**Hand-over after visiting the sports-ground contractor**

They look after football pitches and parkland and want to stop sending a man on a ride-on mower. They need a large-area robotic lawn mower that keeps 10,000 m² of turf short inside a buried guide wire, day and night, and docks by itself.

What they asked for:

- Cutting width at least 550 mm, travelling at 2.5 km/h or more.
- Cutting height set at the push of a button, 25 to 90 mm, on turf with humps and hollows.
- Gradients up to 30%.
- 3.5 h between charges at a mean draw of 140 W, on a 25.6 V supply. Their charging stations give 29.2 V at 19 A, through contacts on either flank, 172 and 216 mm above the ground. Each contact needs at least 150 mm of straight run to meet.
- No more than 1.2 m long and 1.2 m wide, for gates and the van.
- No more than 55 kg, so that two people can lift it.
- Outdoors all season in rain, mud and clippings: IP44.
- It must notice people and posts ahead, and stop at a touch. EN 50636-2-107 applies. After a stop command or a lift, the cutting parts must stand still within 2 s.
- The groundsman changes blades on the grass with one hand tool.
- Position and alarms reach the office by mobile network.

We expect 800 a year. The works cost should stay near €3,000, with tooling written off over three years.

Remember what we are: a sheet-metal firm that assembles garden machines. There is no money for an injection tool anywhere near a metre across, and final assembly has two fitters.

---

**What a hectare asks for**

At 550 mm and 2.5 km/h the mower covers about 1,375 m² an hour. With an hour or so of charging after each 3.5 h run, that is some 25,000 m² of path a day, over twice the ground. This leaves room for overlap and wandering, so I plan on one machine, to be proved on the full ground.

The hard cases are a 30% climb on wet grass, a hump under the cutters, and a stop at full speed. I take 48 kg as the working mass. For the front frame I load each caster with a quarter of the weight, about 120 N, as if all four wheels shared it evenly.

**Three small cutters, staggered**

One 550 mm disc would take 550 mm of the length and hold a rigid plane across every hump. At equal thickness and tip speed it would also store over twice the energy of three small discs, all of it to be braked in 2 s.

I use three blade circles of 213 mm, with spindles 210 mm apart across the machine. In one row neighbouring circles would collide by 3 mm. So the middle head sits 122 mm further back, which leaves 30 mm between circles. The swath is 633 mm and the cutters occupy 335 mm of length. The price is only 3 mm of overlap, so a tight turn can leave a thin uncut line for a later pass.

The shell's rim stands about 180 mm outside the blades at each side, which with the safety edge gives a width of 1,044 mm.

**Heads that float, and one motor to set them**

Each head hangs on two glass-filled nylon stays, 135 mm long and 45 mm apart. They form a parallelogram, so the spindle stays upright. A freely turning skid disc under the blades lets the head ride over humps.

Three height motors would add to the works cost, and mean three drives to seal and keep in step. Instead, one cross tube winds three straps on 60 mm reels. A strap only pulls, so a head can still rise by itself. Three heads of about 18 N need 54 N × 30.5 mm = 1.65 N m at the tube, or 1.2 N m at the smaller pulley. The worm gearmotor gives 5 N m and holds without power. Torsion springs carry roughly half of each head, so the turf feels less of it.

The range is 22 to 100 mm. At 22 mm the bottom cap is only 3 mm off level ground, so rough turf will often lift the heads there.

**Stopping the discs**

The disc is 4.76 mm aluminium, about 0.34 kg. With its blades and rotor a spindle has roughly 1.9 × 10⁻³ kg m². From 2,700 rpm (283 rad/s), stopping in one second takes 0.54 N m. The 90 W motor's peak is 0.9 N m, so I let it brake itself by shorted windings, without a friction brake. Their torque fades as the disc slows, so the run-down must be worked out from the winding data, then timed.

The large red lid is the stop control. Pressing or lifting it opens reed switches; the drive cards brake first, and their supply drops afterwards.

**Driving a 30% slope**

Two rear wheels steer by speed difference, and two casters carry the front. The slope pulls 48 × 9.81 × 0.287 = 135 N. With 45 N allowed for grass drag, each wheel needs 90 N × 0.178 m = 16 N m. The planetary gearmotors are rated at exactly 16 N m, with 32 N m peak, so long climbs are a heating question. At 42 rpm they give 2.8 km/h.

The hub slides over a 5 × 5 × 36 key. At peak torque its flank sees 32 N m / 7.5 mm over 2 × 31 mm, about 69 MPa, where 6061-T6 yields at some 240 MPa; stronger gearmotors need the sum redone. The gearbox's own bearings carry the wheel, with the tread's middle 49 mm outside the motor face. The supplier must confirm that load.

The same stop at once drops a relay that puts the wheel motors on brake resistors. This works without battery or software, but it cannot hold a slope: the mower creeps. The wheels also drag when switched off, so it has to be carried, not pushed. To end the creep, each gearmotor needs a spring-applied brake that shuts without power and holds half of the slope's pull with margin, 155 N in all at the 55 kg allowed; its coil will draw on the battery, and the cable glands just inboard of the motors must make way for it. At that mass the climb takes (155 + 45) N / 2 × 0.178 m = 17.8 N m a wheel, so the gearmotors must also be rated higher.

**A folded box as the backbone**

A cast chassis would need a large die for 800 pieces a year. Our own trade gives a welded box of 3 mm 5052 aluminium, 624 mm wide, with a gearmotor in each end and the boards under its roof. The battery sits behind it; on the roof it would take the place of the lift motor and cable glands.

Two 25 mm square tubes run forward. With a caster leading, its wheel is 505 mm ahead of the box, so 120 N gives 61 N m at the root. Over a section modulus of 1,308 mm³ that is 46 MPa, against a yield point of about 170 MPa for 6063-T6, but without jolts or fatigue. The brackets that tie the tubes to the box are the weaker link; both are to be load-tested over bumps. The front plate is zinc-plated steel, because its weight lies well forward and helps keep the casters down on a climb.

**A shell without a metre-wide injection tool**

A single thermoformed skin would need a separate stiffening frame. I choose rotomoulded HDPE with two 3 mm skins, closed into a 22 mm rim. The mould bears no injection pressure, which keeps it simple; its price is still to be asked. The hollow section is drawn without ribs, and its stiffness is to be tested.

The shell floats on four rubber mounts whose magnets report a push or a lift. Five sonars look ahead, and a bought safety edge wraps the nose. At the rear mounts the lift switch lets go at 5.5 mm and its magnet rests at 6 mm. That leaves only 0.5 mm in hand, so the switch is set in slots at assembly. A lift must stop the blades after a season's wear too, so the rear magnets need a longer stroke, to be worked out.

**How the other pieces are made**

Brackets and plates are laser-cut and folded. Small repeated pieces such as reels, stays and caps are injection-moulded, where the tools stay small. Motor cases are die-cast, since each must seal a motor and take the stay pivots. Gaskets, mudflap and inner covers are cut on steel-rule dies. Motors, battery, sonars, bearings and caster wheels are bought.

**Power, cables and the dock**

Eight iron-phosphate cells give 25.6 V and 19.2 Ah, or 491 Wh. Stainless rails of 6 mm rod stand on each flank at 172 and 216 mm; a diode keeps them dead away from the station. Cables leave the box through glands. One sealed 40-pole plug frees the shell's harness from the box, but the charging cable and the leads of the mount switches have no plugs and must be undone one by one. The aluminium box would screen an antenna, so that sits on the roof under the plastic shell.

**Assembly and service**

Two fitters build drives, heads, casters and shell aside, then fit each as a unit. Whether they manage 800 a year is to be worked out from a timed build. The box is closed from below with six bolts, and the shell comes off with four, once its cables are freed.

A blade hangs on a shoulder screw with a 9 mm head. The screw comes out through an 11 mm hole in the skid disc, which turns to each blade in turn, so one hexagon key does the job.

**Check against the brief**

- Area: to be tested; the path length allows it.
- Width and speed: met, 633 mm for 550 and, with the gearmotors drawn, 2.8 km/h for 2.5 on the level.
- Cutting height: met on level turf, 22 to 100 mm for 25 to 90; to be tested over humps and hollows.
- 30% slope: missed. Above 48 kg the gearmotors drawn are rated too low, and after a stop the mower creeps. Stronger ones with brakes are to be tested for motor heat, grip and caster load.
- Running time: missed once the battery ages. New, it lasts 491 Wh / 140 W = 3.5 h, with nothing spare; an aged one is to be tested, and the mean draw measured against the 140 W. The mower needs a larger battery, sized for its last season and for the brake coils on top of the 140 W; the weight adds to the wheel torque and, behind the axle, takes load off the casters.
- Charging contacts: met, at both heights, with 178 mm straight for 150.
- Size and mass: met as drawn, 1,002 × 1,044 mm and 48 kg; the stronger gearmotors with their brakes, the prop and the larger battery have 7 kg to share.
- IP44, keeping inside the guide wire, docking, obstacle sensing, EN 50636-2-107 and the mobile link: to be tested.
- Stop within 2 s: after a stop command, not shown until the run-down is worked out and timed. After a lift, missed until the rear magnets have a stroke that allows for a season's wear.
- Blade change: missed. One key does it, but the mower has to be tipped up to reach the screws. The chassis needs a locking prop, so that it cannot fall on the groundsman's hands; the prop's hinge, length and lock are to be worked out.
- Works cost: not costed; parts, labour and tooling over 2,400 machines must be summed against €3,000 before release. The folded chassis, rotomoulded shell and single height motor serve it; the braked gearmotors and the larger battery add to it.

The model that follows has none of these changes yet, and all four hold up its release:

1. Specify stronger gearmotors with brakes, move the cable glands out of the brakes' way and rework the climb at the new mass.
2. Redraw and try the lift sensing.
3. Design the prop and try it on soft turf.
4. Choose the battery and find room for it.

design.py (build123d, millimetres) builds the pieces and their assembly, and ends with product, the parts list, where each made piece names the folder of its shop programs. Its other words: bodies: what moves as one, the first standing still; joins: how the copies of a body hold; joints: a tree, each at 0 in the pose drawn; stops: copies that meet at the end of a range; loops: pins that close a linkage; couples: gears, screws, belts and cables; rolls: how it runs on the floor; springs: their two ends; cables: drawn only; order: each copy with the way it comes from, and how far; show: about six seconds of the product at work; along: threaded on before the wire is fixed; slings: cloth or cord fast to two bodies; yearly: how many are made in a year; spec: the ratings, loads, sizes and flows of such a product; drives: what moves each axis. Part 1 of 4:

FILE: design.py
"""Large-area robotic mower with three floating heads. x points to the rear; the origin lies on the floor under the rear axle."""
from contextlib import contextmanager
from functools import cache
from math import acos, asin, atan2, cos, degrees, hypot, pi, radians, sin, sqrt, tan

from build123d import *
from build123d.topology import SkipClean


SIDES = (-1, 1)
CUT = Mode.SUBTRACT
UP, DOWN, FORE, AFT, LEFT, RIGHT = (0, 0, 1), (0, 0, -1), (-1, 0, 0), (1, 0, 0), (0, -1, 0), (0, 1, 0)

# ---------------------------------------------------------------- features that the pieces share
PLATE, SHEET, STRIP = 3.04, 1.9, 1.52  # stock thicknesses
BEND_R = {PLATE: 4, SHEET: 2, STRIP: 2}
BEND = PLATE + BEND_R[PLATE]
CLEAR = {3: 3.4, 4: 4.5, 5: 5.5, 6: 6.6, 8: 9}
PITCH = {3: 0.5, 4: 0.7, 5: 0.8, 6: 1, 8: 1.25, 12: 1, 16: 1.5, 18: 1.5, 20: 1.5}
CLINCH_HOLE = {4: 5.41, 5: 6.35, 6: 8.75}  # self-clinching nuts
STANDOFF_HOLE, STANDOFF_TAP = 4.22, 4  # self-clinching, blind: the sheet stays closed


def level(z):
    return Plane.XY.offset(z)


def across(x):
    """Upright at x: sketches are (y, z), and it looks aft."""
    return Plane.YZ.offset(x)


def along(y):
    """Upright at y: sketches are (x, z), and it looks left."""
    return Plane.XZ.offset(-y)


def outline(points):
    """A face through corners (u, v) or (u, v, radius)."""
    face = Face(Wire.make_polygon([p[:2] for p in points]))
    for p in points:
        if len(p) > 2 and p[2]:
            face = face.fillet_2d(p[2], [min(face.vertices(), key=lambda v: hypot(v.X - p[0], v.Y - p[1]))])
    return face if face.normal_at().Z > 0 else -face


def oblong(u0, u1, v0, v1, r=0):
    return [(u0, v0, r), (u1, v0, r), (u1, v1, r), (u0, v1, r)]


def mirrored(half):
    """The corners of the side v > 0, and their mirror image."""
    return half + [(p[0], -p[1], *p[2:]) for p in half[::-1] if p[1]]


def slab(plane, points, thickness, mode=Mode.ADD, taper=0):
    extrude(plane * outline(points), thickness, dir=plane.z_dir, taper=taper, mode=mode)


def pierce(points, d, way=UP, reach=4):
    """Holes through the sheet at each point."""
    add([Solid.make_cylinder(d / 2, 2 * reach, Plane(Vector(p) - Vector(way) * reach, z_dir=way)) for p in points], mode=CUT)


def bore(at, way, d, depth):
    add(Solid.make_cylinder(d / 2, depth, Plane(at, z_dir=way)), mode=CUT)


def peg(at, way, d, length, draft=0, mode=Mode.ADD):
    """A round that stands on at; with draft it narrows toward its tip."""
    plane = Plane(at, z_dir=way)
    add(Solid.make_cone(d / 2, d / 2 - length * slope(draft), length, plane) if draft else Solid.make_cylinder(d / 2, length, plane), mode=mode)


def spin(points, mode=Mode.ADD):
    """Revolves corners (r, z) about z."""
    revolve(Plane.XZ * outline(points), Axis.Z, mode=mode)


def hexagon(flats, z0, z1, mode=Mode.ADD):
    slab(level(z0), ring(flats / sqrt(3), 6), z1 - z0, mode)


def ring(r, count, start=0):
    return [(r * cos(radians(start + 360 * k / count)), r * sin(radians(start + 360 * k / count))) for k in range(count)]


def flange(a, b, out, up, height, t=PLATE, corner=3, shape=None):
    """A wall bent square along the outside corner line a to b; the sheet runs out to it and turns up. shape: its corners (along, up) if it isn't plain."""
    a, b, out, up, r = Vector(a), Vector(b), Vector(out), Vector(up), BEND_R[t]
    centre, run = a + (up - out) * (r + t), b - a
    slant = (out - up).normalized()
    arcs = [Edge.make_three_point_arc(centre - up * k, centre + slant * k, centre + out * k) for k in (r, r + t)]
    add(Solid.extrude(Face(Wire([*arcs, Edge.make_line(arcs[0] @ 0, arcs[1] @ 0), Edge.make_line(arcs[0] @ 1, arcs[1] @ 1)])), run))
    wall = Plane(a, run.normalized(), run.normalized().cross(up))
    corners = [(0, r + t), (run.length, r + t), *(shape or [(run.length, height, corner), (0, height, corner)])]
    extrude(wall * outline(corners), t, dir=-out)


def band(plane, points, t, r, width):
    """A strip bent along corners that lie on its right-hand face; r is the inside radius."""
    p = [Vector(*q) for q in points]
    ways = [(b - a).normalized() for a, b in zip(p, p[1:])]
    normals = [Vector(-w.Y, w.X) for w in ways]
    right, left = [points[0]], [tuple(p[0] + normals[0] * t)[:2]]
    for k in range(1, len(p) - 1):
        to_left, mitre = ways[k - 1].cross(ways[k]).Z > 0, (normals[k - 1] + normals[k]) / (1 + normals[k - 1].dot(normals[k]))
        right.append((*points[k], r + t * to_left))
        left.append((*tuple(p[k] + mitre * t)[:2], r + t * (not to_left)))
    slab(plane, right + [points[-1], tuple(p[-1] + normals[-1] * t)[:2]] + left[::-1], width)


def slot(plane, u, v, length, width, upright=False):
    du, dv = (width / 2, length / 2) if upright else (length / 2, width / 2)
    slab(plane.offset(-4), oblong(u - du, u + du, v - dv, v + dv, width / 2 - 0.01), 8, CUT)


def lying(points, z):
    return [(x, y, z) for x, y in points]


# ---------------------------------------------------------------- shell
SHELL_WALL = 3
RIM_WIDTH, RIM_Z, REAR_RIM_Z, RIM_STEP_X = 22, 70, 111, (-114, -68)
SKIRT_DRAFT, EDGE_R, RIM_STEP_R = 3.5, 7, 11
# Half of the skirt at the rim: x, y, height of the shoulder, run of the chamfer for each mm of rise.
SKIRT = [(-675, 0, 210, 0.75), (-667, 115, 210, 0.75), (-643, 217, 211, 0.75), (-602, 303, 214, 0.74), (-541, 380, 220, 0.74), (-469, 438, 228, 0.77),
         (-394, 475, 235, 0.81), (-314, 493, 241, 0.86), (-238, 498, 245, 0.9), (-150, 496, 247, 0.95), (-20, 489, 246, 0.98), (180, 476, 241, 1)]
SHOULDER_R, CROWN_EDGE_R, BLEND_R = 22, 16, 7
CROWN_R, CROWN_APEX = 5000, (130, 0, 363)
BAND_END, BAND_END_NORMAL = (140, 475, 112), (0.58, 0.8, 0.19)
ARCH_R, ARCH_Z, ARCH_Y, ARCH_EDGE_R = 254, 180, (249, 455), 15
TAIL_X, TAIL_Y, TAIL_Z, TAIL_DRAFT = 304, 418, 262, 3
DECK_X, DECK_Y, DECK_Z = (-72, 198), 275, (378, 392)
CONSOLE_X, CONSOLE_Y, CONSOLE_Z, BROW_X = (-46, 301), (108, 158), 410, 82
LID_R, LID_APEX = 1200, (300, 0, 466)
NOTCH_X, NOTCH_Y, NOTCH_Z, CHEEK_Y = (23, 90), 64, 397, 119
INNER_END_X = -128  # where the inner skin steps in toward a wheel
DOME_AT, DOME_R = (-6, 0, 406), 33
WELL_X, WELL_Y, WELL_Z = (112, 244), 104, 393  # the well under the control panel
SONAR_BOSS_R = 37
SONAR_POCKET_R, POCKET_BLEND, SONAR_SEAT, SONAR_HOLE = 15.5, 6.5, 16, 18
# Sonars: middle of the seat, bearing from straight ahead, dip of the boss toward the rear.
SONARS = [((-633, 0, 267), 0, 0), *(((-561, s * 300, 267), s * 30, 0) for s in SIDES), *(((-88, s * 158, 390), 0, 18) for s in SIDES)]
FRONT_MOUNT, FRONT_SEAT_Z = (-434, 160), (300.6, 321)
REAR_MOUNT, REAR_SEAT_Z = (70, 209), (361, 388)
BUMPER_Z, BUMPER_END_X, CAP_SCREW_X = 91, -152, -137
BUMPER_LEAD_X = -225
CLAMP_AT = [(-668, 101), (-610, 292), (-482, 428), (-299, 494)]
SCALLOP_WALL, SCALLOP_SLOPE = 17, 32
RAIL_X, RAIL_SPAN, RAIL_Z, RAIL_D = -51, 194, (172, 216), 6
COVER_CLIPS = [(x, z) for x in (-95, -12, 75) for z in (137, 255)]
BRUSH_HOLES = [(322, 152), (345, 128), (385, 128)]
VENTS = [(-664, 0), (-345, 477), (-345, -477), (292, 0)]
LID_HINGE = (50, 416)
PANEL_SCREWS = [(x, s * y) for x, y in ((102, 95), (254, 95)) for s in SIDES]
PANEL_CABLE, REED_PITCH = (182, 88), 16
LID_SPRING, LID_SENSOR = (268, 122), (275, 52)
RIVET_NUT, RIVET_HEAD = {3: (5, 10.5, 4), 4: (6, 12, 5)}, 0.8  # hole, length, thread
LID_SENSOR_SCREWS = [(LID_SENSOR[0], s * LID_SENSOR[1] + u * REED_PITCH / 2) for s in SIDES for u in SIDES]
CONSOLE_NUTS = {3: LID_SENSOR_SCREWS, 4: PANEL_SCREWS + [(LID_SPRING[0], s * LID_SPRING[1]) for s in SIDES]}
PANEL_Z = CONSOLE_Z + RIVET_HEAD


def slope(angle):
    return tan(radians(angle))


def near(shapes, point):
    return min(shapes, key=lambda shape: shape.distance_to(point))


def seams(solid, between=(25, 155), where=lambda middle: True):
    """The sharp edges of a solid: those whose two faces meet within the given angles."""
    faces = {}
    for face in solid.faces():
        for edge in face.edges():
            faces.setdefault(edge, []).append(face)
    return [e for e, pair in faces.items() if len(pair) == 2 and where(e @ 0.5) and between[0] < pair[0].normal_at(e @ 0.5).get_angle(pair[1].normal_at(e @ 0.5)) < between[1]]


def round_inside(builder, radius, where=lambda middle: True):
    """Fillets the sharp inside corners of a moulding."""
    solid = builder.part.solid()

    def inside(edge):
        a, b = (face.normal_at(edge @ 0.5) for face in solid.faces() if edge in face.edges())
        return solid.is_inside(edge @ 0.5 + (a - b) * 0.05)

    add(solid.fillet(radius, [edge for edge in seams(solid, where=where) if inside(edge)]), mode=Mode.REPLACE)


@cache
def skirt_line():
    return Edge.make_spline([(x, -y, RIM_Z) for x, y, *_ in SKIRT[:0:-1]] + [(x, y, RIM_Z) for x, y, *_ in SKIRT])


def on_skirt(x, y, z, inset=0):
    """The plane on the skirt's skin nearest to x, y at height z: its z points outward and level, its y up."""
    line = skirt_line()
    foot = line.closest_points(Vertex(x, y, RIM_Z))[0]
    along = line.tangent_at(line.param_at_point(foot))
    out = Vector(-along.Y, along.X)
    return Plane(foot - out * (inset + (z - RIM_Z) * slope(SKIRT_DRAFT)) + Vector(0, 0, z - RIM_Z), Vector(UP).cross(out), out)


def plan(z, inset):
    """The closed outline of the hull at height z; inset(shoulder, run) says how far inside the rim it lies."""
    half = [on_skirt(x, y, RIM_Z, inset(shoulder, run)).origin for x, y, shoulder, run in SKIRT]
    line = Edge.make_spline([(p.X, -p.Y, z) for p in half[:0:-1]] + [(p.X, p.Y, z) for p in half], parameters=[e - 1 for e in skirt_steps()])
    return Face(Wire([line, Edge.make_line(line @ 1, line @ 0)]))


@cache
def skirt_steps():
    run = [0]
    for a, b in zip(SKIRT, SKIRT[1:]):
        run.append(run[-1] + hypot(b[0] - a[0], b[1] - a[1]))
    return [-r for r in run[:0:-1]] + run


def ball(radius, apex):
    """A sphere under apex, with its poles and seam out of the way."""
    return Plane(Vector(apex) - Vector(0, 0, radius), DOWN, RIGHT) * Solid.make_sphere(radius)


def facets(planes, inset, centre):
    """The convex solid behind the planes (point, outward normal), each moved inward by inset."""
    solid = Solid.make_box(1400, 1400, 700, Plane(Vector(centre) - Vector(700, 700, 350)))
    for point, normal in planes:
        solid = solid.split(Plane(point, z_dir=normal).offset(-inset), Keep.BOTTOM)
    return solid


def both(point, normal):
    return [((point[0], s * point[1], point[2]), (normal[0], s * normal[1], normal[2])) for s in SIDES]


def round_off(solid, radius, where=lambda middle: middle.Z > 45, between=(12, 170)):
    return solid.fillet(radius, seams(solid, between, where)).solid()


def blend(body, lumps, radius):
    """The body with the lumps added, and a fillet where they meet."""
    joined = body.fuse(*lumps).solid()
    fresh = [e for e in seams(joined, (4, 170)) if (e @ 0.5).Z > 45 and any(lump.shell().distance_to(e @ 0.5) < 0.01 for lump in lumps) and body.shell().distance_to(e @ 0.5) < 0.01]
    return joined.fillet(radius, fresh).solid()


def edge_r(radius, d):
    """An edge's radius d under the skin; the inner skin has 8 throughout."""
    return radius - d if d <= SHELL_WALL else 8 + RIM_WIDTH - d


def hull(d):
    """Nose and flanks, d under the skin: skirt, chamfer and crown."""
    lean = slope(SKIRT_DRAFT)
    skirt = Solid.make_loft([plan(z, lambda shoulder, run: d + (z - RIM_Z) * lean).outer_wire() for z in (40, 380)], ruled=True)
    levels = (190, 375)
    chamfer = Solid.make_loft([plan(z, lambda shoulder, run: (shoulder - RIM_Z) * lean + (z - shoulder) * run + d * hypot(1, run)).outer_wire() for z in levels], ruled=True)
    body = skirt.cut(Solid.make_box(1000, 1200, 200, Plane((-750, -600, levels[0] + 5))).cut(chamfer))
    body = body.split(Plane.YZ.offset(176), Keep.BOTTOM).intersect(ball(CROWN_R - d, Vector(CROWN_APEX) - Vector(0, 0, d)))
    body = Compound(body).solid() if isinstance(body, list) else body.solid()
    body = round_off(body, edge_r(SHOULDER_R, d), lambda m: 195 < m.Z < 260 and m.X < 170)
    return round_off(body, edge_r(CROWN_EDGE_R, d), lambda m: m.Z > 280 and m.X < 170)


def arch(d, s):
    """The hood over a drive wheel."""
    r, lean = ARCH_R - d, radians(2)
    foot, spring = r / cos(lean) + (ARCH_Z - 40) * tan(lean), (r * cos(lean), ARCH_Z + r * sin(lean))
    at = lambda x, z: Vector(x, s * 200, z)
    side = Wire([Edge.make_three_point_arc(at(*spring), at(0, ARCH_Z + r), at(-spring[0], spring[1])), *Wire.make_polygon([at(-spring[0], spring[1]), at(-foot, 40), at(foot, 40), at(*spring)], close=False).edges()])
    hood = Solid.extrude(Face(side), (0, s * 300, 0))
    for y, way in zip(ARCH_Y, (-1, 1)):
        hood = hood.split(Plane((0, s * y, REAR_RIM_Z), z_dir=(0, s * way, slope(3))).offset(-d), Keep.BOTTOM)
    return round_off(hood, edge_r(ARCH_EDGE_R, d))


def tail(d):
    """The rear wall and the deck between the hoods."""
    lean = slope(TAIL_DRAFT)
    x, y = (size - (TAIL_Z - REAR_RIM_Z) * lean for size in (TAIL_X, TAIL_Y))
    rise = DECK_Z[1] - TAIL_Z
    planes = [((0, 0, 40 - d), DOWN), ((TAIL_X, 0, REAR_RIM_Z), (1, 0, lean)), *both((0, TAIL_Y, REAR_RIM_Z), (0, 1, lean)),
              ((x, 0, TAIL_Z), (rise, 0, x - DECK_X[1])), *both((0, y, TAIL_Z), (0, rise, y - DECK_Y)),
              ((DECK_X[0], 0, DECK_Z[0]), (DECK_Z[0] - DECK_Z[1], 0, DECK_X[1] - DECK_X[0])), ((DECK_X[0], 0, DECK_Z[0]), (-1, 0, 0.8))]
    return round_off(facets(planes + [((-130, 0, 300), (-1, 0, 0.05))], d, (0, 0, 300)), edge_r(12, d))


def console_sides(d=0):
    (x0, x1), (y0, y1) = CONSOLE_X, CONSOLE_Y
    return both((x0, y0 - 6 - d, CONSOLE_Z), (y0 - y1, x1 - x0, (x1 - x0) * slope(3)))


def console(d):
    """The tower that carries the panel."""
    lean = slope(TAIL_DRAFT)
    tower = facets([((0, 0, 230), DOWN), ((CONSOLE_X[1], 0, REAR_RIM_Z), (1, 0, lean)), *console_sides(), ((20, 0, 0), FORE), ((0, 0, CONSOLE_Z), UP)], d, (0, 0, 300))
    return round_off(tower, 9 - d, lambda m: m.Z > 240 and m.X > 25)


def brow(d):
    block = facets([((0, 0, 360), DOWN), ((BROW_X, 0, CONSOLE_Z), (1, 0, slope(20))), *console_sides(-2), *both((CONSOLE_X[0], 0, CONSOLE_Z), (-1, 0.12, 0.25))], d, (0, 0, 300))
    block = block.fillet(400, [near(block.edges(), (CONSOLE_X[0], 0, 450))])
    block = block.fillet(36 - d, [near(seams(block), (CONSOLE_X[0], s * CONSOLE_Y[0], CONSOLE_Z)) for s in SIDES])
    block = block.cut(block.cut(ball(LID_R - d, Vector(LID_APEX) - Vector(0, 0, 4 + d)))).solid()
    return round_off(block, 8 - d, lambda m: m.Z > 385)


def sonar_plane(seat, bearing):
    """A sonar's seat: z looks out, y up."""
    out = Vector(-cos(radians(bearing)), sin(radians(bearing)), 0)
    return Plane(seat, Vector(UP).cross(out), out)


def tunnel(r, drop, flare):
    """A half round on flaring legs."""
    a = radians(flare)
    spring, foot = (r * cos(a), r * sin(a)), r / cos(a) + drop * tan(a)
    return Face(Wire([Edge.make_three_point_arc(spring, (0, r), (-spring[0], spring[1])), *Wire.make_polygon([(-spring[0], spring[1]), (-foot, -drop), (foot, -drop), spring], close=False).edges()]))


def sonar_boss(d, seat, bearing, dip):
    length = 170 if dip else 110
    lump = Solid.extrude(tunnel(SONAR_BOSS_R - d, 46 if dip else 40, 6), (0, -length * slope(dip), -length)).split(Plane.XY.offset(-d - 1e-3), Keep.BOTTOM)
    return sonar_plane(seat, bearing) * lump.fillet(8 - d, [e for e in lump.faces().sort_by(Axis.Z)[-1].edges() if (e @ 0.5).Y > -38]).solid()


def post(at, z0, z1, r, draft):
    """A drafted round from z0, where its radius is r, to z1."""
    return Solid.make_cone(r, r + abs(z1 - z0) * slope(draft), abs(z1 - z0), Plane((*at, z0), z_dir=(0, 0, z1 - z0)))


def twice(at):
    return [(at[0], s * at[1]) for s in SIDES]


def hollow(x, y, floor, d, radius):
    """A drafted pocket from above, grown by d."""
    lean = slope(4)
    walls = [((0, 0, floor), DOWN), ((0, 0, 480), UP), ((x[0], 0, floor), (-1, 0, -lean)), ((x[1], 0, floor), (1, 0, -lean)), *both((0, y, floor), (0, 1, -lean))]
    return round_off(facets(walls, -d, (0, 0, 300)), radius + d, lambda m: m.Z < 470)


def under_rim(d=0):
    """All that lies less than d above the rim, which steps up beside the wheels."""
    (x0, x1), rise = RIM_STEP_X, REAR_RIM_Z - RIM_Z
    shift = d * tan(atan2(rise, x1 - x0) / 2)
    line = [(-800, RIM_Z + d), (x0 - shift, RIM_Z + d, RIM_STEP_R - d), (x1 - shift, REAR_RIM_Z + d), (400, REAR_RIM_Z + d), (400, 10), (-800, 10)]
    return Solid.extrude(Plane.XZ.offset(600) * outline(line), (0, 1200, 0))


def cut_off(body, end, radius, where):
    """The body behind a plane, with the cut's edges rounded."""
    body = body.split(end, Keep.BOTTOM)
    return body.fillet(radius, [e for e in seams(body, (10, 150)) if abs(end.to_local_coords(e @ 0.5).Z) < 0.01 and where(e @ 0.5)]).solid()


@cache
def skin(d):
    """The outside of the shell, d under its surface."""
    nose = hull(d)
    for point, normal in both(BAND_END, BAND_END_NORMAL):
        nose = cut_off(nose, Plane(point, z_dir=normal).offset(-d), 12 - d, lambda m: abs(m.Y) > 430 and m.X < 165 and m.Z > 45)
    nose = blend(nose, [sonar_boss(d, *sonar) for sonar in SONARS[:3]], BLEND_R + d)
    dome = ball(DOME_R - d, Vector(DOME_AT) + Vector(0, 0, DOME_R - d)).split(Plane.XY.offset(DOME_AT[2] - 4))
    rear = blend(tail(d), [console(d).fuse(blend(brow(d), [dome], 3 + d)).solid()], 4 + d)
    rear = blend(rear, [sonar_boss(d, *sonar) for sonar in SONARS[3:]], 4 + d)
    body = blend(nose, [blend(rear, [arch(d, s) for s in SIDES], 5 + d)], 3 + d)
    scoops = [sonar_plane(seat, bearing) * Solid.make_cone(27 + 0.7 * d, 27 + 0.7 * d + 45 * slope(24), 45, Plane.XY.offset(-d - 1e-3)) for seat, bearing, dip in SONARS[:3]]
    body = body.fuse(*(post(at, REAR_SEAT_Z[1] - d, REAR_SEAT_Z[1] - 12, 17 - 0.3 * d, 60) for at in twice(REAR_MOUNT))).cut(*scoops)
    seats = [post(at, FRONT_SEAT_Z[1] - d, 345, 13 + 0.4 * d, 45) for at in twice(FRONT_MOUNT)]
    for pocket, floor in ((hollow(NOTCH_X, NOTCH_Y, NOTCH_Z, d, 4), NOTCH_Z), (hollow(WELL_X, WELL_Y, WELL_Z, d, 6), WELL_Z), *((seat, FRONT_SEAT_Z[1] - 4) for seat in seats)):
        body = round_off(body.cut(pocket).solid(), EDGE_R - d, lambda m: m.Z > floor + 5 - d and pocket.shell().distance_to(m) < 0.01)
    return body


def sonar_pocket(d, seat, bearing, dip):
    """Room for a sonar's nut: round-topped, open downward, grown by d."""
    way = Vector(0, -slope(dip), -1)
    lump = Solid.extrude(Pos(way * -d) * tunnel(SONAR_POCKET_R + d, 80, 4), way * (55 + 2 * d))
    return sonar_plane(seat, bearing).offset(-SONAR_SEAT) * lump.fillet(2 + d, [e for e in seams(lump) if (e @ 0.5).Y > -75 and abs((e % 0.5).Z) < 0.1 and abs((e % 0.2).Y) > 0.05]).solid()


def scallop(d, at):
    """A shallow seat for a bumper bolt's head, grown by d."""
    floor, depth = 8 + d * slope(SCALLOP_SLOPE / 2), 14
    wires = [Pos(0, 0, d - z) * tunnel(floor + z / slope(SCALLOP_SLOPE), 45, 5).outer_wire() for z in (0, depth)]
    return on_skirt(*at, BUMPER_Z, SCALLOP_WALL) * Solid.make_loft(wires, ruled=True)


@cache
def room(d):
    """The room under the inner skin, grown by d."""
    w, r = RIM_WIDTH - d, EDGE_R + 1 - d
    end = Plane((INNER_END_X, 0, RIM_Z), RIGHT, (1, 0, slope(3))).offset(d)
    nose = hull(w).split(Plane.YZ.offset(-40), Keep.BOTTOM).cut(*(end * Solid.make_box(200, 500, 200, Plane((s * 440 - 100, -100, 0))) for s in SIDES)).solid()
    nose = round_off(nose, 5 + d, lambda m: m.Z > 45 and abs(end.to_local_coords(m).Z) < 0.01 and abs(m.Y) > 341)
    nose = blend(nose, [sonar_pocket(d, *sonar) for sonar in SONARS[:3]], POCKET_BLEND - d)
    rear = blend(blend(tail(w + 2), [sonar_pocket(d, *sonar) for sonar in SONARS[3:]], POCKET_BLEND - d), [arch(w, s) for s in SIDES], r)
    seats = [post(at, z[0] + d, z[0] + d + 12, 22 - d * slope(15), 60) for mount, z in ((FRONT_MOUNT, FRONT_SEAT_Z), (REAR_MOUNT, REAR_SEAT_Z)) for at in twice(mount)]
    return blend(nose, [rear], r).fuse(*(scallop(d, at) for clamp in CLAMP_AT for at in twice(clamp))).cut(*seats).solid()


@cache
def double_wall(d):
    """All between the outer and the inner skin, d under their surfaces."""
    with SkipClean():
        wall = skin(d).cut(under_rim(d), room(d)).solid()
    rim = under_rim(d).shell()
    return round_off(wall, EDGE_R - d, lambda m: m.Z < REAR_RIM_Z + d + 1 and rim.distance_to(m) < 0.01, (45, 135))


def rail_plane(s, z):
    """A charging rail's place: the middle of its chord on the skin; x runs along it, z outward."""
    a, b = (on_skirt(RAIL_X + u * RAIL_SPAN / 2, s * 495, z).origin for u in SIDES)
    along = Vector(b.X - a.X, b.Y - a.Y).normalized() * -s
    return Plane((a + b) / 2, along, along.cross(Vector(UP)))


def well_wall(x, s, z):
    """The inner skin beside a wheel; z looks toward the wheel."""
    face = Plane((0, s * ARCH_Y[1], REAR_RIM_Z), z_dir=(0, s, slope(3))).offset(-RIM_WIDTH)
    return Plane(face.intersect(Axis((x, 0, z), RIGHT)), AFT, -face.z_dir)


def clip_seat(x, s, z):
    """Where a cover clip meets the inner skin; z is measured up the leaning wall."""
    return well_wall(x, s, REAR_RIM_Z + (z - REAR_RIM_Z) * cos(radians(3)))


def skirt_holes():
    """For bumper and charging rails: mouth, direction, diameter, depth."""
    seats = [(on_skirt(*at, BUMPER_Z), SCALLOP_WALL) for clamp in CLAMP_AT for at in twice(clamp)] + [(on_skirt(x, s * 495, BUMPER_Z), RIM_WIDTH) for x, s in ((CAP_SCREW_X, -1), (CAP_SCREW_X, 1), (BUMPER_LEAD_X, 1))]
    holes = [(p.origin, -p.z_dir, 6, wall + 2) for p, wall in seats]
    return holes + [(rail_plane(s, z).from_local_coords((u * RAIL_SPAN / 2, 0, 0)), -rail_plane(s, z).z_dir, 6.8, 56) for s in SIDES for z in RAIL_Z for u in SIDES]


def shell_holes():
    """The other holes that are drilled after moulding."""
    holes = [(Vector(seat), -sonar_plane(seat, bearing).z_dir, SONAR_HOLE, SONAR_SEAT + 2) for seat, bearing, dip in SONARS]
    holes += [((*at, z[1]), DOWN, 12, z[1] - z[0] + 1) for mount, z in ((FRONT_MOUNT, FRONT_SEAT_Z), (REAR_MOUNT, REAR_SEAT_Z)) for at in twice(mount)]
    holes += [((x, y, RIM_Z if x < 0 else REAR_RIM_Z), UP, 6, 5) for x, y in VENTS]
    holes += [((TAIL_X - (z - REAR_RIM_Z) * slope(TAIL_DRAFT), s * y, z), FORE, 6.5, RIM_WIDTH + 4) for y, z in BRUSH_HOLES for s in SIDES]
    holes += [(clip_seat(x, s, z).origin, -clip_seat(x, s, z).z_dir, 6.5, 5) for x, z in COVER_CLIPS for s in SIDES]
    holes += [((LID_HINGE[0], s * CHEEK_Y, LID_HINGE[1]), (0, -s, 0), 8, CHEEK_Y - NOTCH_Y + 1) for s in SIDES]
    holes += [((*at, CONSOLE_Z), DOWN, RIVET_NUT[d][0], 5) for d, points in CONSOLE_NUTS.items() for at in points]
    return holes + [((*PANEL_CABLE, WELL_Z), DOWN, 12, 32), ((LID_SENSOR[0], 0, CONSOLE_Z), DOWN, 8, 5)]


@cache
def shell_blank():
    """As it leaves the mould: a closed double wall."""
    outside, void = double_wall(0), double_wall(SHELL_WALL)
    with SkipClean():
        return outside.cut(void).solid()


def make_shell():
    drills = [Solid.make_cylinder(d / 2, depth + 2, Plane(Vector(at) - Vector(way) * 2, z_dir=way)) for at, way, d, depth in shell_holes()]
    drills += [Solid.make_cone(d / 2, d / 2 - 0.002, depth + 3, Plane(at - way * 3, z_dir=way)) for at, way, d, depth in skirt_holes()]
    with SkipClean():
        drilled = shell_blank().cut(*drills)
    with BuildPart() as shell:
        add(drilled, clean=False)
    return shell.part


# ---------------------------------------------------------------- stop lid, panel, bumper and charging rails
LID_Z, LID_WALL, LID_X, LID_Y, LID_TAB = 417, 2.5, (88, 306), (123, 163), (33, 61)
LID_STRIP_X, LID_STRIP_Z, LID_EAR_Y = (42, 75), 428, 57
LID_STRIP_SCREWS = [(x, s * 47) for x in (47, 69) for s in SIDES]  # on both sides of the hinge
LID_PRESS, LID_OPEN = 6, 97.9  # mm down to the stops, degrees up
LID_SPRING_D, LID_SPRING_WIRE, LID_SPRING_Z, LID_STOP_HEAD = 12.6, 1, (CONSOLE_Z, 432), 3.1
LID_POST_Z = PANEL_Z + LID_STOP_HEAD + LID_PRESS
# Two reed switches lie one on the other under each lid magnet. They operate within 14 mm and let go beyond 16.
# The upper one, 12 mm off, is held shut and opens when the lid is lifted; the lower one, 18 mm off, opens when the lid is pressed.
REED_SIZE, LID_MAGNET_GAP = (28, 19, 6), 12
LID_MAGNET_Z = PANEL_Z + 3 * REED_SIZE[2] + LID_MAGNET_GAP
LID_NOTCH = [(LID_HINGE[0] - 7, LID_Z - 1), (LID_HINGE[0] + 7, LID_Z - 1), (LID_HINGE[0] + 5, LID_Z + 4.5, 3), (LID_HINGE[0] - 5, LID_Z + 4.5, 3)]  # clears the hinge screws
PANEL_X, PANEL_Y, WINDOW, SCREEN_SCREWS = (96, 261), 110, (152, 198, 40), [(x, y) for x in (146, 204) for y in (-47, 47)]
BUMPER_SIZE, CAP_LENGTH, CAP_WALL = (36, 24), 30, 2.2
BUMPER_LIP, BUMPER_LIP_SET, BUMPER_FLOOR, CLAMP_SIZE, CLAMP_T = 3, 2.5, 8.5, (26, 14), 4.76
RAIL_PROUD, RAIL_BEND, RAIL_LEG, RAIL_THREAD = 6, 8, 64.5, 42
COVER_X, COVER_Z, COVER_T, COVER_GAP = (-205, 88), (122, 268), 2, 2
COVER_NUT_HOLE = 18  # round the nut on a charging rail's rear leg


def lid_body(d):
    """The lid's outside, d under its surface."""
    (x0, x1), (y0, y1), (tab_x, tab_y) = LID_X, LID_Y, LID_TAB
    lean = slope(4)
    leaf = facets([((0, 0, LID_Z - 2 * d), DOWN), ((x0, 0, LID_Z), (-1, 0, lean)), *both((x1, 0, LID_Z), (1, 0.055, lean)), *both((x0, y0, LID_Z), (y0 - y1, x1 - x0, (x1 - x0) * lean))], d, (0, 0, 400))
    leaf = leaf.fillet(1200, [near(leaf.edges(), (x1, 0, 450))])
    tab = facets([((0, 0, LID_Z - 2 * d), DOWN), ((tab_x, 0, LID_Z), (-1, 0, lean)), ((x0 + 30, 0, 0), AFT), *both((0, tab_y, LID_Z), (0, 1, slope(2)))], d, (0, 0, 400))
    body = leaf.fuse(tab).split(level(480), Keep.BOTTOM)
    upright = [e for e in seams(body) if abs((e % 0.5).Z) > 0.9]
    nooks = [e for e in upright if abs((e @ 0.5).X - x0) < 8 and abs((e @ 0.5).Y) < tab_y + 5]
    body = body.fillet(9 - d, [e for e in upright if e not in nooks])
    body = body.fillet(2 + d, [near(seams(body), e @ 0.5) for e in nooks])
    body = body.cut(body.cut(ball(LID_R - d, Vector(LID_APEX) - Vector(0, 0, d)))).solid()
    return round_off(body, 5 - d, lambda m: m.Z > LID_Z + 5)


def make_stop_lid():
    with BuildPart() as lid:
        add(lid_body(0))
        add(lid_body(LID_WALL), mode=CUT)
        with BuildPart(mode=Mode.PRIVATE) as inside:
            for at in lying(LID_STRIP_SCREWS, LID_STRIP_Z):
                peg(at, UP, 7, 30, -0.5)
                peg(at, UP, 2.3, 8.3, 0.5, CUT)
            for at in lying(LID_SENSOR_SCREWS, LID_MAGNET_Z):
                peg(at, UP, 6, 30, -0.5)
                peg(at, UP, 2.3, 19, 0.5, CUT)
            for seat in twice(LID_SPRING):
                peg((*seat, LID_POST_Z), UP, 8.5, 50, -0.5)
                peg((*seat, LID_SPRING_Z[1] - 3), UP, LID_SPRING_D - 2 * LID_SPRING_WIRE + 0.3, 3)
                peg((*seat, LID_SPRING_Z[1]), UP, LID_SPRING_D - 2 * LID_SPRING_WIRE + 0.3, 36, -0.5)
                for way in (AFT, RIGHT):
                    slab(Plane((*seat, LID_SPRING_Z[1]), way, UP), oblong(-8, 8, -0.7, 0.7), 36, taper=-0.5)
                peg((*seat, LID_POST_Z), UP, 5, 37, 0.5, CUT)
        add(inside.part.cut(inside.part.cut(lid_body(1))))
        for s in SIDES:
            slab(along(s * LID_TAB[1] + 6), LID_NOTCH, 12, CUT)
    return lid.part


def make_hinge_strip():
    (x0, x1), edge = LID_STRIP_X, LID_EAR_Y - SHEET - BEND_R[SHEET]
    with BuildPart() as strip:
        slab(level(LID_STRIP_Z - SHEET), oblong(x0, x1, -edge, edge), SHEET)
        for s in SIDES:
            flange((x0, s * LID_EAR_Y, LID_STRIP_Z), (x1, s * LID_EAR_Y, LID_STRIP_Z), (0, s, 0), DOWN, 20, SHEET, shape=[(x1 - x0, 11, 2), (15, 20, 4), (0, 20, 6)])
        pierce([(LID_HINGE[0], s * LID_EAR_Y, LID_HINGE[1]) for s in SIDES], CLINCH_HOLE[5], RIGHT)
        pierce(lying(LID_STRIP_SCREWS, LID_STRIP_Z), CLEAR[3])
    return strip.part


def make_coil_spring(outer, wire, length):
    with BuildPart() as spring:
        spin(oblong(outer / 2 - wire, outer / 2, 0, length))
    return spring.part


def make_panel_plate():
    with BuildPart() as plate:
        slab(level(PANEL_Z), oblong(*PANEL_X, -PANEL_Y, PANEL_Y, 8), SHEET)
        slab(level(PANEL_Z), oblong(*WINDOW[:2], -WINDOW[2], WINDOW[2], 2), SHEET, CUT)
        pierce(lying(PANEL_SCREWS, PANEL_Z), 5)
        pierce(lying(SCREEN_SCREWS, PANEL_Z), STANDOFF_HOLE)
    return plate.part


def bumper_path():
    """The line of the bumper's back, on the skirt."""
    stations = [(x, s * y) for s in SIDES for x, y, *_ in SKIRT[1:9][::s]]
    stations = [(BUMPER_END_X, -495), *stations[:8], SKIRT[0][:2], *stations[8:], (BUMPER_END_X, 495)]
    planes = [on_skirt(x, y, BUMPER_Z) for x, y in stations]
    return Edge.make_spline([p.origin for p in planes], [-planes[0].x_dir, -planes[-1].x_dir]), planes[0]


def bumper_run(corners, hollows=()):
    """A section (out, up) drawn along the bumper's line."""
    path, start = bumper_path()
    section = Plane(start.origin, start.z_dir, -start.x_dir)
    lean = lambda points: [(p[0] - p[1] * slope(SKIRT_DRAFT), *p[1:]) for p in points]
    return Solid.sweep(section * outline(lean(corners)).cut(*(outline(lean(h)) for h in hollows)).face() if hollows else section * outline(lean(corners)), path)


def make_bumper():
    high, deep = BUMPER_SIZE[0] / 2, BUMPER_SIZE[1]
    channel, floor = CLAMP_SIZE[1] / 2 + 0.5, BUMPER_FLOOR  # a T-slot for the clamps
    half = [(deep, high, 15), (0, high), (0, 3), (BUMPER_LIP, 3), (BUMPER_LIP, channel), (floor, channel)]
    with BuildPart() as bumper:
        add(bumper_run(mirrored(half), [oblong(floor + 2.5, deep - 4, -10, 10, 3)]))
        lead = on_skirt(BUMPER_LEAD_X, 495, BUMPER_Z)
        bore(lead.origin, lead.z_dir, 5, floor + 3)
    return bumper.part


def make_contact_strip():
    floor = BUMPER_FLOOR + 2.5
    with BuildPart() as strip:
        add(bumper_run(oblong(floor, floor + 4, -7, 7)))
    return strip.part


def make_bumper_clamp():
    with BuildPart() as clamp:
        slab(level(0), oblong(-CLAMP_SIZE[0] / 2, CLAMP_SIZE[0] / 2, -CLAMP_SIZE[1] / 2, CLAMP_SIZE[1] / 2, 2), CLAMP_T)
        pierce([(0, 0, 0)], 5, reach=CLAMP_T)
    return clamp.part


def cap_body(d):
    """A bumper cap, d under its surface: x runs away from the bumper, z out from the shell."""
    half, high, deep = CAP_LENGTH / 2, BUMPER_SIZE[0] / 2, BUMPER_SIZE[1]
    planes = [((0, 0, -2 * d), DOWN), ((-half, 0, 0), (-1, 0, slope(1))), ((half, 0, 0), (1, 0, slope(8))), *both((0, high, 0), (0, 1, slope(4))), ((-half, 0, deep), (0.32, 0, 1))]
    block = facets(planes, d, (0, 0, 0))
    return round_off(block, 6 - d, lambda m: m.Z > 1 and m.X > 5 - half)


def make_bumper_cap():
    with BuildPart() as cap:
        add(cap_body(0))
        add(cap_body(CAP_WALL), mode=CUT)
        boss = Solid.make_cone(4.8, 5.1, 30)
        add(boss.cut(boss.cut(cap_body(1))))
        round_inside(cap, CAP_WALL / 2)
        peg((0, 0, 0), UP, 3.8, 15.5, 0.5, CUT)
    return cap.part


def bent_rod(corners, d, r):
    """A rod along corners, bent at radius r."""
    with BuildPart() as rod:
        with BuildLine():
            FilletPolyline(*corners, radius=r)
        with BuildSketch(Plane(corners[0], z_dir=Vector(corners[1]) - Vector(corners[0]))):
            Circle(d / 2)
        sweep()
    return rod.part


RAIL_CORNERS = [(u * RAIL_SPAN / 2, 0, RAIL_PROUD - leg) for u, leg in ((-1, RAIL_LEG), (-1, 0), (1, 0), (1, RAIL_LEG))]


def make_charging_rail():
    return bent_rod(RAIL_CORNERS, RAIL_D, RAIL_BEND)


def make_inner_cover():
    """Drawn flat: x aft, y up the wall."""
    nuts = [rail_plane(1, z).from_local_coords((-RAIL_SPAN / 2, 0, -rail_wall(1, z, -1))) for z in RAIL_Z]
    with BuildPart() as cover:
        slab(level(-COVER_T / 2), oblong(*COVER_X, *COVER_Z, 14), COVER_T)
        pierce(lying(COVER_CLIPS, 0), 5)
        pierce([(nut.X, nut.Z, 0) for nut in nuts], COVER_NUT_HOLE)
    return cover.part


# ---------------------------------------------------------------- electrical box
AXLE_Z = 178
BOX_X, BOX_Z, BOX_Y, BOX_END_X, BOX_END_Y = (-64, 148), (135, 221), 250, 68, 312
FLOOR_TOP, ROOF = BOX_Z[0] + PLATE, BOX_Z[1] - PLATE
HATCH = (-22, 107, 213)
COVER_BOLTS = [(x, y) for x in (-36, 121) for y in (-227, 0, 227)]
GASKET_T, GASKET_SET, GASKET_RING = 4, 2.5, 10  # closed-cell foam, free and squeezed down to its spacer rings
COVER_TOP = BOX_Z[0] - GASKET_SET
END_BOLTS, END_WALL_Y, END_WALL_Z = [(-44, 257), (-44, 294), (-25, 294), (40, 294)], 293, (161, 195)
RAIL_Y, RAIL_SIDE, RAIL_WALL, RAIL_TOP, RAIL_FRONT = 110, 25, 2, 185, -490
RAIL_BOLT_Z, RAIL_SIDE_BOLTS, RAIL_TOP_BOLTS = 174, (-168, -94), (-399, -337, -274)
RAIL_NOSE_BOLT = -472  # takes the caster's lift
GUSSET_BOLTS = (152, 226)

INNER_BOLT_Y, INNER_BOLT_RISE = 72, 26  # two bolts, one above the other, carry the rail's bending moment
FRONT_WALL_BOLTS = [(y, RAIL_BOLT_Z) for y in GUSSET_BOLTS] + [(INNER_BOLT_Y, RAIL_BOLT_Z + u * INNER_BOLT_RISE) for u in SIDES]
FRONT_WALL_NUTS = [(BOX_X[0] + PLATE, s * y, z) for y, z in FRONT_WALL_BOLTS for s in SIDES]
BATTERY_X, BATTERY_Y, BATTERY_Z = (160, 260), (-242.5, 131.5), (152, 238)
HOLDER_Y, HOLDER_BOLTS = 151.5, [(122, 166), (122, 196)]
SIDE_PLATE_BOLTS, TRAY_SIDE_BOLTS, TRAY_FOOT_BOLTS = (92, 128), (193, 233), [(219, 136.7), (243, 136.7)]
SOCKET_AT, SOCKET_SIZE, POWER_SOCKET_AT, SWITCH_X = (184, 178), (46, 24), (229, 178), 106
SOCKET_SCREWS = [(u * 17, v * 18) for u in SIDES for v in SIDES]
DIODE_X, DIODE_Y, DIODE_HIGH = (109, 143), (40, 100), 14  # the charging line's diode and fuse, on the box's floor
FLAP_X, FLAP_Y, FLAP_STUDS = (-122, -38), 268, [(-49, y) for y in (-250, -125, 0, 125, 250)]
CLAMP_STUDS = [(128, -104), (128, -76)]
LIFT_COVER_STUDS, SENSOR_STUDS = [(70, -51), (-10, 62), (80, 62)], [(-17, -104), (7, -104)]
MOUNT_STUDS = [(x, s * REAR_MOUNT[1] + u * 13) for x in (57, 123) for s in SIDES for u in SIDES]
HEAD_GLANDS, SMALL_GLANDS = [(-16, -138), (-16, 104), (-16, 138)], [(22, -138), (22, 104), (22, 138), (54, 104)]
ANTENNA_AT, ANTENNA_SIZE, ANTENNA_STUD = (94, 104), (46, 15), 12  # on the roof, its ground plane, under the plastic shell
# Boards under the roof: middle, size; their screws stand BOARD_EDGE inside the corners
BOARDS = {"Peripheral board": ([(42, -58)], (116, 92)), "Cutting control board": ([(12, 40)], (58, 84)), "Controller unit": ([(74, 40)], (56, 84)), "Traction card": (twice((72, 166)), (60, 80))}
BOARD_EDGE, BOARD_DROP, BOARD_T = 5, 10, 1.6
# Where the plugs stand on each board
PLUGS = {"Peripheral board": {"battery": (47, -27), "charger": (47, -9), "left": (-22, -37), "right": (-40, -37), "cutting": (-40, -21), "lift": (-46, 28), "angle": (-38, 40), "coil": (-26, 40),
                              "controller": (-52, 6), "harness": (-2, 40)},
         "Cutting control board": {"supply": (-2, 33), **{f"head {n}": (16, 32 - 12 * n) for n in range(1, 6)}},
         "Traction card": {"supply": (2, -28), "motor": (22, 0), "Hall": (-16, 24)}, "Drive card": {"supply": (0, -22.2), "motor": (20.5, 0), "Hall": (-14.5, 14)}}


def board_holes(name):
    w, h = BOARDS[name][1]
    return [(u * (w / 2 - BOARD_EDGE), v * (h / 2 - BOARD_EDGE)) for u in SIDES for v in SIDES]


STANDOFFS = [(x + u, y + v) for name, (places, size) in BOARDS.items() for x, y in places for u, v in board_holes(name)]
ROOF_STUDS = FLAP_STUDS + CLAMP_STUDS + LIFT_COVER_STUDS + SENSOR_STUDS + MOUNT_STUDS


def box_plan(inset):
    """The box from above: a beam with a deeper middle."""
    return mirrored([(BOX_X[1] - inset, BOX_Y), (BOX_END_X, BOX_Y, BEND_R[PLATE]), (BOX_END_X, BOX_END_Y), (BOX_X[0] + inset, BOX_END_Y)])


def make_box_top():
    (x0, x1), top, drop = BOX_X, BOX_Z[1], BOX_Z[1] - FLOOR_TOP
    with BuildPart() as box:
        slab(level(ROOF), box_plan(BEND), PLATE)
        flange((x0, -BOX_END_Y, top), (x0, BOX_END_Y, top), FORE, DOWN, drop, corner=0)
        flange((x1, -BOX_Y, top), (x1, BOX_Y, top), AFT, DOWN, drop, corner=0)
        for points, d in ((ROOF_STUDS, 6), (STANDOFFS, STANDOFF_HOLE), (HEAD_GLANDS, 20.5), (SMALL_GLANDS, 16.5), ([ANTENNA_AT], 12.5)):
            pierce(lying(points, top), d)
        pierce(FRONT_WALL_NUTS + [(x1, y, z) for y, z in HOLDER_BOLTS], CLINCH_HOLE[6], AFT)
        pierce([(x0, s * END_WALL_Y, z) for s in SIDES for z in END_WALL_Z], CLEAR[6], AFT)
        pierce([(x1, *POWER_SOCKET_AT)], 20.5, AFT)
        (y, z), (w, h) = SOCKET_AT, SOCKET_SIZE
        slab(across(x1 - PLATE), oblong(y - w / 2, y + w / 2, z - h / 2, z + h / 2, 3), PLATE, CUT)
        pierce([(x1, y + u, z + v) for u, v in SOCKET_SCREWS], CLEAR[3], AFT)
    return box.part


def make_box_corner(s):
    """Closes the step between the middle and an end; the left one carries the battery, the right one the main switch."""
    x, y, rear = BOX_END_X - PLATE, BOX_Y - PLATE, BOX_X[1] - PLATE
    with BuildPart() as corner:
        slab(along(s * y + (s > 0) * PLATE), [(x + BEND, FLOOR_TOP), (rear, FLOOR_TOP), (rear, ROOF, BEND_R[PLATE]), (x + BEND, ROOF)], PLATE)
        flange((x, s * y, FLOOR_TOP), (x, s * y, ROOF), FORE, (0, s, 0), BOX_END_Y - y, corner=0)
        pierce([(x, s * END_WALL_Y, z) for z in END_WALL_Z], CLEAR[6], AFT)
        if s > 0:
            pierce([(SWITCH_X, y, AXLE_Z)], 12.5, RIGHT)
        else:
            pierce([(u, -y, AXLE_Z) for u in SIDE_PLATE_BOLTS], CLINCH_HOLE[6], RIGHT)
    return corner.part


def make_box_floor():
    with BuildPart() as floor:
        slab(level(BOX_Z[0]), box_plan(0), PLATE)
        slab(level(BOX_Z[0]), oblong(*HATCH[:2], -HATCH[2], HATCH[2], 6), PLATE, CUT)
        pierce(lying(COVER_BOLTS, BOX_Z[0]), CLINCH_HOLE[6])
        pierce(lying([at for bolt in END_BOLTS for at in twice(bolt)], BOX_Z[0]), CLEAR[6])
    return floor.part


COVER_PLAN = oblong(-59, BOX_X[1], -249, 249, 8)


def make_cover_gasket():
    with BuildPart() as gasket:
        slab(level(0), COVER_PLAN, GASKET_T)
        slab(level(0), oblong(*HATCH[:2], -HATCH[2], HATCH[2], 6), GASKET_T, CUT)
        pierce(lying(COVER_BOLTS, 0), GASKET_RING + 0.2)
    return gasket.part


def make_bottom_cover():
    with BuildPart() as cover:
        slab(level(0), COVER_PLAN, PLATE)
        pierce(lying(COVER_BOLTS, 0), CLEAR[6])
    return cover.part


GUARD_X, GUARD_Y, GUARD_DROP = (108, 157), 272, 46


def make_rear_guard():
    (x0, x1), wing = GUARD_X, GUARD_Y - BOX_Y
    with BuildPart() as guard:
        slab(level(-PLATE), [(x0, -BOX_Y, 8), (x1 - BEND, -BOX_Y), (x1 - BEND, BOX_Y), (x0, BOX_Y, 8)], PLATE)
        flange((x1, -BOX_Y, 0), (x1, BOX_Y, 0), AFT, DOWN, GUARD_DROP,
               shape=[(2 * BOX_Y, 14), (2 * BOX_Y + wing, 14, 6), (2 * BOX_Y + wing, GUARD_DROP, 6), (-wing, GUARD_DROP, 6), (-wing, 14, 6), (0, 14)])
        pierce([(x, y, 0) for x, y in COVER_BOLTS if x > 0], CLEAR[6])
        for y in (-240, 0, 240):
            slot(across(x1), y, -28, 22, CLEAR[6], upright=True)
    return guard.part


FLAP_T, FLAP_SET = 2, 1.7


def make_mudflap():
    with BuildPart() as flap:
        slab(level(0), oblong(*FLAP_X, -FLAP_Y, FLAP_Y, 2), FLAP_T)
        pierce(lying(FLAP_STUDS, 0), 7)
    return flap.part


def make_flap_strip():
    with BuildPart() as strip:
        slab(level(0), oblong(FLAP_STUDS[0][0] - 10, FLAP_STUDS[0][0] + 10, -FLAP_Y, FLAP_Y, 3), PLATE)
        pierce(lying(FLAP_STUDS, 0), CLEAR[6])
    return strip.part


# ---------------------------------------------------------------- battery carrier
PAD_T, PAD_SET, PAD_SIZE = 3, 2.4, (76, 22)
TRAY_TOP = BATTERY_Z[0] - PAD_SET
TRAY_BOTTOM, TRAY_FRONT, TRAY_REAR, TRAY_SIDE_Z = TRAY_TOP - PLATE, BATTERY_X[0] - 3.5, BATTERY_X[1] + 3.5, 166


def make_battery_tray():
    left, right, front = -BOX_Y, HOLDER_Y - 5, TRAY_FRONT + BEND
    with BuildPart() as tray:
        slab(level(TRAY_BOTTOM), [(front, left + BEND), (TRAY_REAR - BEND, left + BEND), (TRAY_REAR - BEND, right), (front, right, 3), (front, 104, 3), (212, 104, 6), (242, 80, 6), (242, -186, 6), (200, -206, 6), (front, -206)], PLATE)
        flange((front + 5, left, TRAY_BOTTOM), (TRAY_REAR - BEND - 5, left, TRAY_BOTTOM), LEFT, UP, 32)
        flange((TRAY_FRONT, left + BEND + 5, TRAY_BOTTOM), (TRAY_FRONT, -206, TRAY_BOTTOM), FORE, UP, 24)
        slab(level(TRAY_BOTTOM), oblong(TRAY_FRONT, front + 5, left, left + BEND + 5), PLATE, CUT)
        flange((TRAY_REAR, left + BEND + 5, TRAY_BOTTOM), (TRAY_REAR, right, TRAY_BOTTOM), AFT, UP, 24)
        slab(level(TRAY_BOTTOM), oblong(TRAY_REAR - BEND - 5, TRAY_REAR, left, left + BEND + 5), PLATE, CUT)
        pierce([(x, left, TRAY_SIDE_Z) for x in TRAY_SIDE_BOLTS], CLINCH_HOLE[6], RIGHT)
        pierce(lying(TRAY_FOOT_BOLTS, TRAY_TOP), CLEAR[6])
    return tray.part


def make_battery_side_plate():
    with BuildPart() as plate:
        slab(along(-BOX_Y), [(80, 160, 4), (150, TRAY_BOTTOM, 4), (262, TRAY_BOTTOM, 4), (262, 212, 4), (140, 212, 4), (140, 198, 4), (80, 198, 4)], PLATE)
        pierce([(x, -BOX_Y, AXLE_Z) for x in SIDE_PLATE_BOLTS] + [(x, -BOX_Y, TRAY_SIDE_Z) for x in TRAY_SIDE_BOLTS], CLEAR[6], RIGHT)
    return plate.part


def make_battery_holder():
    x, y, z = BOX_X[1], HOLDER_Y + PLATE, TRAY_BOTTOM - PLATE
    with BuildPart() as holder:
        slab(along(y), [(x + BEND, z + BEND), (258, z + BEND), (258, 168, 4), (190, 168, 6), (178, 210, 4), (x + BEND, 210)], PLATE)
        flange((x, y, z + BEND + 4), (x, y, 210), FORE, LEFT, 44)
        flange((x + BEND + 10, y, z), (258, y, z), DOWN, LEFT, 38)
        slab(along(y), oblong(x, x + BEND + 10, z, z + BEND + 4), PLATE, CUT)
        pierce([(x, u, v) for u, v in HOLDER_BOLTS], CLEAR[6], AFT)
        pierce(lying(TRAY_FOOT_BOLTS, z), CLINCH_HOLE[6])
    return holder.part


CLAMP_Y, CLAMP_WIDTH = sum(y for x, y in CLAMP_STUDS) / 2, 52


def make_battery_clamp():
    top = BATTERY_Z[1] + PAD_SET
    with BuildPart() as clamp:
        band(along(CLAMP_Y + CLAMP_WIDTH / 2), [(116, BOX_Z[1]), (150, BOX_Z[1]), (150, top), (240, top)], PLATE, BEND_R[PLATE], CLAMP_WIDTH)
        pierce(lying(CLAMP_STUDS, BOX_Z[1]), CLEAR[6])
    return clamp.part


def make_pad():
    with BuildPart() as pad:
        slab(level(0), oblong(-PAD_SIZE[0] / 2, PAD_SIZE[0] / 2, -PAD_SIZE[1] / 2, PAD_SIZE[1] / 2, 2), PAD_T)
    return pad.part


# ---------------------------------------------------------------- rear drive: z runs outward along the axle
TYRE_Y, TYRE_WIDTH, TYRE_R, RIM_R = 314, 88, 173.5, 160
BLOCKS, BLOCK_ROW, BLOCK_SIZE = 36, 21, (34, 16)
POCKETS, POCKET_DEPTH, WHEEL_WALL, WHEEL_FACE, CUP_R = 6, 38, 3.5, 90, 47
FLANGE_Z, FLANGE_R, WHEEL_BOLT_R, HUB_PILOT = 8, 155, 35, 36
CUP_FLOOR = FLANGE_Z + SHEET
HUB_Z, HUB_FLANGE, HUB_END, AXLE_D = CUP_FLOOR + 4, 10, 48, 15
# The hub slides on over a parallel key, DIN 6885 A 5 x 5 x 36, and a bolt in the shaft's end draws it onto its spacer
KEY_SIDE, KEY_LENGTH, KEY_SEAT, KEYWAY, KEY_Z = 5, 36, 3, 2.3, 26.5
END_WASHER, END_TAP = (6.4, 25, 4), 16
GATE_RELIEFS, GATE_RELIEF_D = ring(26, 6, 30), 9  # in the flange: however it is bolted on, one takes the vestige of the wheel's gate
DRIVE_SCREW_R, DRIVE_PILOT = 26, 40
TYRE_STRETCH = 3.5  # on the radius, at the rim's inner edge
BEAD_T, BEAD_REACH = 5, 10  # a bead in the tyre's bore is shut in between the rim's edge and the flange
RIM_EDGE_Z = CUP_FLOOR + BEAD_T
SEAL_T, SEAL_SET, SEAL_RING, SEAL_HOLE, SEAL_SCREWS = 2.5, 1.6, 8, 22, [(x, z) for x in (-40, 44) for z in (-18, 28)]
SEAL_PLAN = oblong(BOX_X[0], BOX_END_X, BOX_Z[0] - AXLE_Z, BOX_Z[1] - AXLE_Z, 5)
# A motor support seats on the floor and the front wall. It stands clear of roof and rear wall, and slotted shims fill the gap under its rear bolts
SUPPORT_HEADROOM, SUPPORT_GAP, SHIM_SIZE, SHIM_SLOT = 1, 1.5, (35, 30), 9
SUPPORT_REAR = BOX_END_X - PLATE - SUPPORT_GAP


def make_motor_support(s):
    """Slides into an end of the box"""
    x0, x1, y, z = BOX_X[0] + PLATE, SUPPORT_REAR, s * BOX_END_Y, FLOOR_TOP
    inward, low, high, top = (0, -s, 0), z + BEND + 4, ROOF - 6, ROOF - SUPPORT_HEADROOM
    with BuildPart() as support:
        slab(along(y + (s < 0) * PLATE), [(x0 + BEND, low), (x0 + BEND + 1, low), (x0 + BEND + 1, z + BEND), (x1 - BEND - 1, z + BEND), (x1 - BEND - 1, low), (x1 - BEND, low), (x1 - BEND, top), (x0 + BEND, top)], PLATE)
        flange((x0, y, low), (x0, y, high), FORE, inward, 33)
        flange((x1, y, low), (x1, y, high), AFT, inward, 33)
        run = x1 - x0 - 2 * BEND - 2
        flange((x0 + BEND + 1, y, z), (x1 - BEND - 1, y, z), DOWN, inward, 33, shape=[(run, 33, 3), (24, 33, 4), (24, 66, 3), (0, 66, 3)])
        pierce([(x, s * END_WALL_Y, v) for x in (x0, x1) for v in END_WALL_Z], CLINCH_HOLE[6], AFT)
        pierce([(u, s * v, z) for u, v in END_BOLTS], CLINCH_HOLE[6])
        pierce([(0, y, AXLE_Z)], DRIVE_PILOT + 0.2, RIGHT)
        pierce([(u, y, AXLE_Z + v) for u, v in ring(DRIVE_SCREW_R, 4, 45)], CLEAR[5], RIGHT)
        pierce([(u, y, AXLE_Z + v) for u, v in SEAL_SCREWS], 4, RIGHT)
    return support.part


def make_seal(thickness, screw_hole):
    """The foam gasket that closes an end of the box round the gearmotor's face, and the plate that holds it"""
    with BuildPart() as seal:
        slab(level(0), SEAL_PLAN, thickness)
        pierce([(0, 0, 0)], SEAL_HOLE)
        pierce(lying(ring(DRIVE_SCREW_R, 4, 45), 0), 9.2)
        pierce(lying(SEAL_SCREWS, 0), screw_hole)
    return seal.part


def wheel_pocket(d):
    """A three-sided pit in the wheel's face, grown by d."""
    def section(z, apex, r, half):
        a, b = (r * cos(radians(half)), r * sin(radians(half))), (r * cos(radians(half)), -r * sin(radians(half)))
        line = Wire([Edge.make_line((apex, 0), b), Edge.make_three_point_arc(b, (r, 0), a), Edge.make_line(a, (apex, 0))])
        return Pos(0, 0, z) * line
    grow = d * 1.1
    return Solid.make_loft([section(WHEEL_FACE - POCKET_DEPTH - d, 99 - 1.2 * grow, 121 + 0.5 * grow, 6 + 0.42 * grow), section(WHEEL_FACE + 1, 63 - 2.3 * grow, 151 + grow, 24 + 0.62 * grow)], ruled=True)


def wheel_body(d):
    """The wheel's outside, d under its surface."""
    lean, floor = slope(1), CUP_FLOOR
    top = WHEEL_FACE - 7
    corners = [(CUP_R + d, floor + 4 - 4 * bool(d) - bool(d) * 20), (CUP_R + d + 2, WHEEL_FACE - d), (135 - 0.2 * d, WHEEL_FACE - d), (153 - 0.2 * d, top - d), (RIM_R - top * lean - d, top - d), (RIM_R - d, floor - 20 * bool(d))]
    with BuildPart() as body:
        spin(corners if d else [(0, floor), (0, floor + 4), *corners])
        for k in range(POCKETS):
            add(Rot(0, 0, 360 * k / POCKETS) * wheel_pocket(d), mode=CUT)
    return body.part


def make_wheel():
    with BuildPart() as wheel:
        add(wheel_body(0))
        add(wheel_body(WHEEL_WALL), mode=CUT)
        spin(oblong(RIM_R - BEAD_REACH, RIM_R + 1, CUP_FLOOR, RIM_EDGE_Z), CUT)
        pierce([(0, 0, HUB_Z)], HUB_PILOT + 0.4, reach=5)
        pierce(lying(ring(WHEEL_BOLT_R, 6), HUB_Z), CLEAR[5], reach=5)
    return wheel.part


TREAD = [(TYRE_R - 1.5, 0, 3), (TYRE_R, TYRE_WIDTH / 4), (TYRE_R, TYRE_WIDTH * 3 / 4), (TYRE_R - 1.5, TYRE_WIDTH, 3)]


def tyre_blocks():
    long, wide = BLOCK_SIZE[0] / 2, BLOCK_SIZE[1] / 2
    root, crest = (outline(oblong(-long + k, long - k, -wide + k, wide - k, wide - k - 0.5)).outer_wire() for k in (-1.5, 3))
    block = Solid.make_loft([Pos(0, 0, TYRE_R - 2.5) * root, Pos(0, 0, AXLE_Z) * crest], ruled=True)
    return [Rot(0, 0, 360 * (k + (row > 0) / 2) / BLOCKS) * (Plane((0, 0, TYRE_WIDTH / 2 + row * BLOCK_ROW), UP, AFT) * block) for k in range(BLOCKS) for row in SIDES]


def tyre_bore():
    """As moulded: it is stretched onto the rim."""
    r = RIM_R - TYRE_STRETCH
    return [(r, TYRE_WIDTH), (r, RIM_EDGE_Z, 0.5), (r - BEAD_REACH, RIM_EDGE_Z, 1), (r - BEAD_REACH, CUP_FLOOR), (r, CUP_FLOOR, 0.5), (r, 0)]


def make_tyre():
    with BuildPart() as tyre:
        spin(TREAD + tyre_bore())
        add(tyre_blocks())
    return tyre.part


def make_wheel_flange():
    with BuildPart() as disc:
        peg((0, 0, FLANGE_Z), UP, 2 * FLANGE_R + 2.6, SHEET)
        pierce([(0, 0, FLANGE_Z)], HUB_PILOT + 0.3)
        pierce(lying(ring(WHEEL_BOLT_R, 6), FLANGE_Z), CLINCH_HOLE[5])
        pierce(lying(GATE_RELIEFS, FLANGE_Z), GATE_RELIEF_D)
    return disc.part
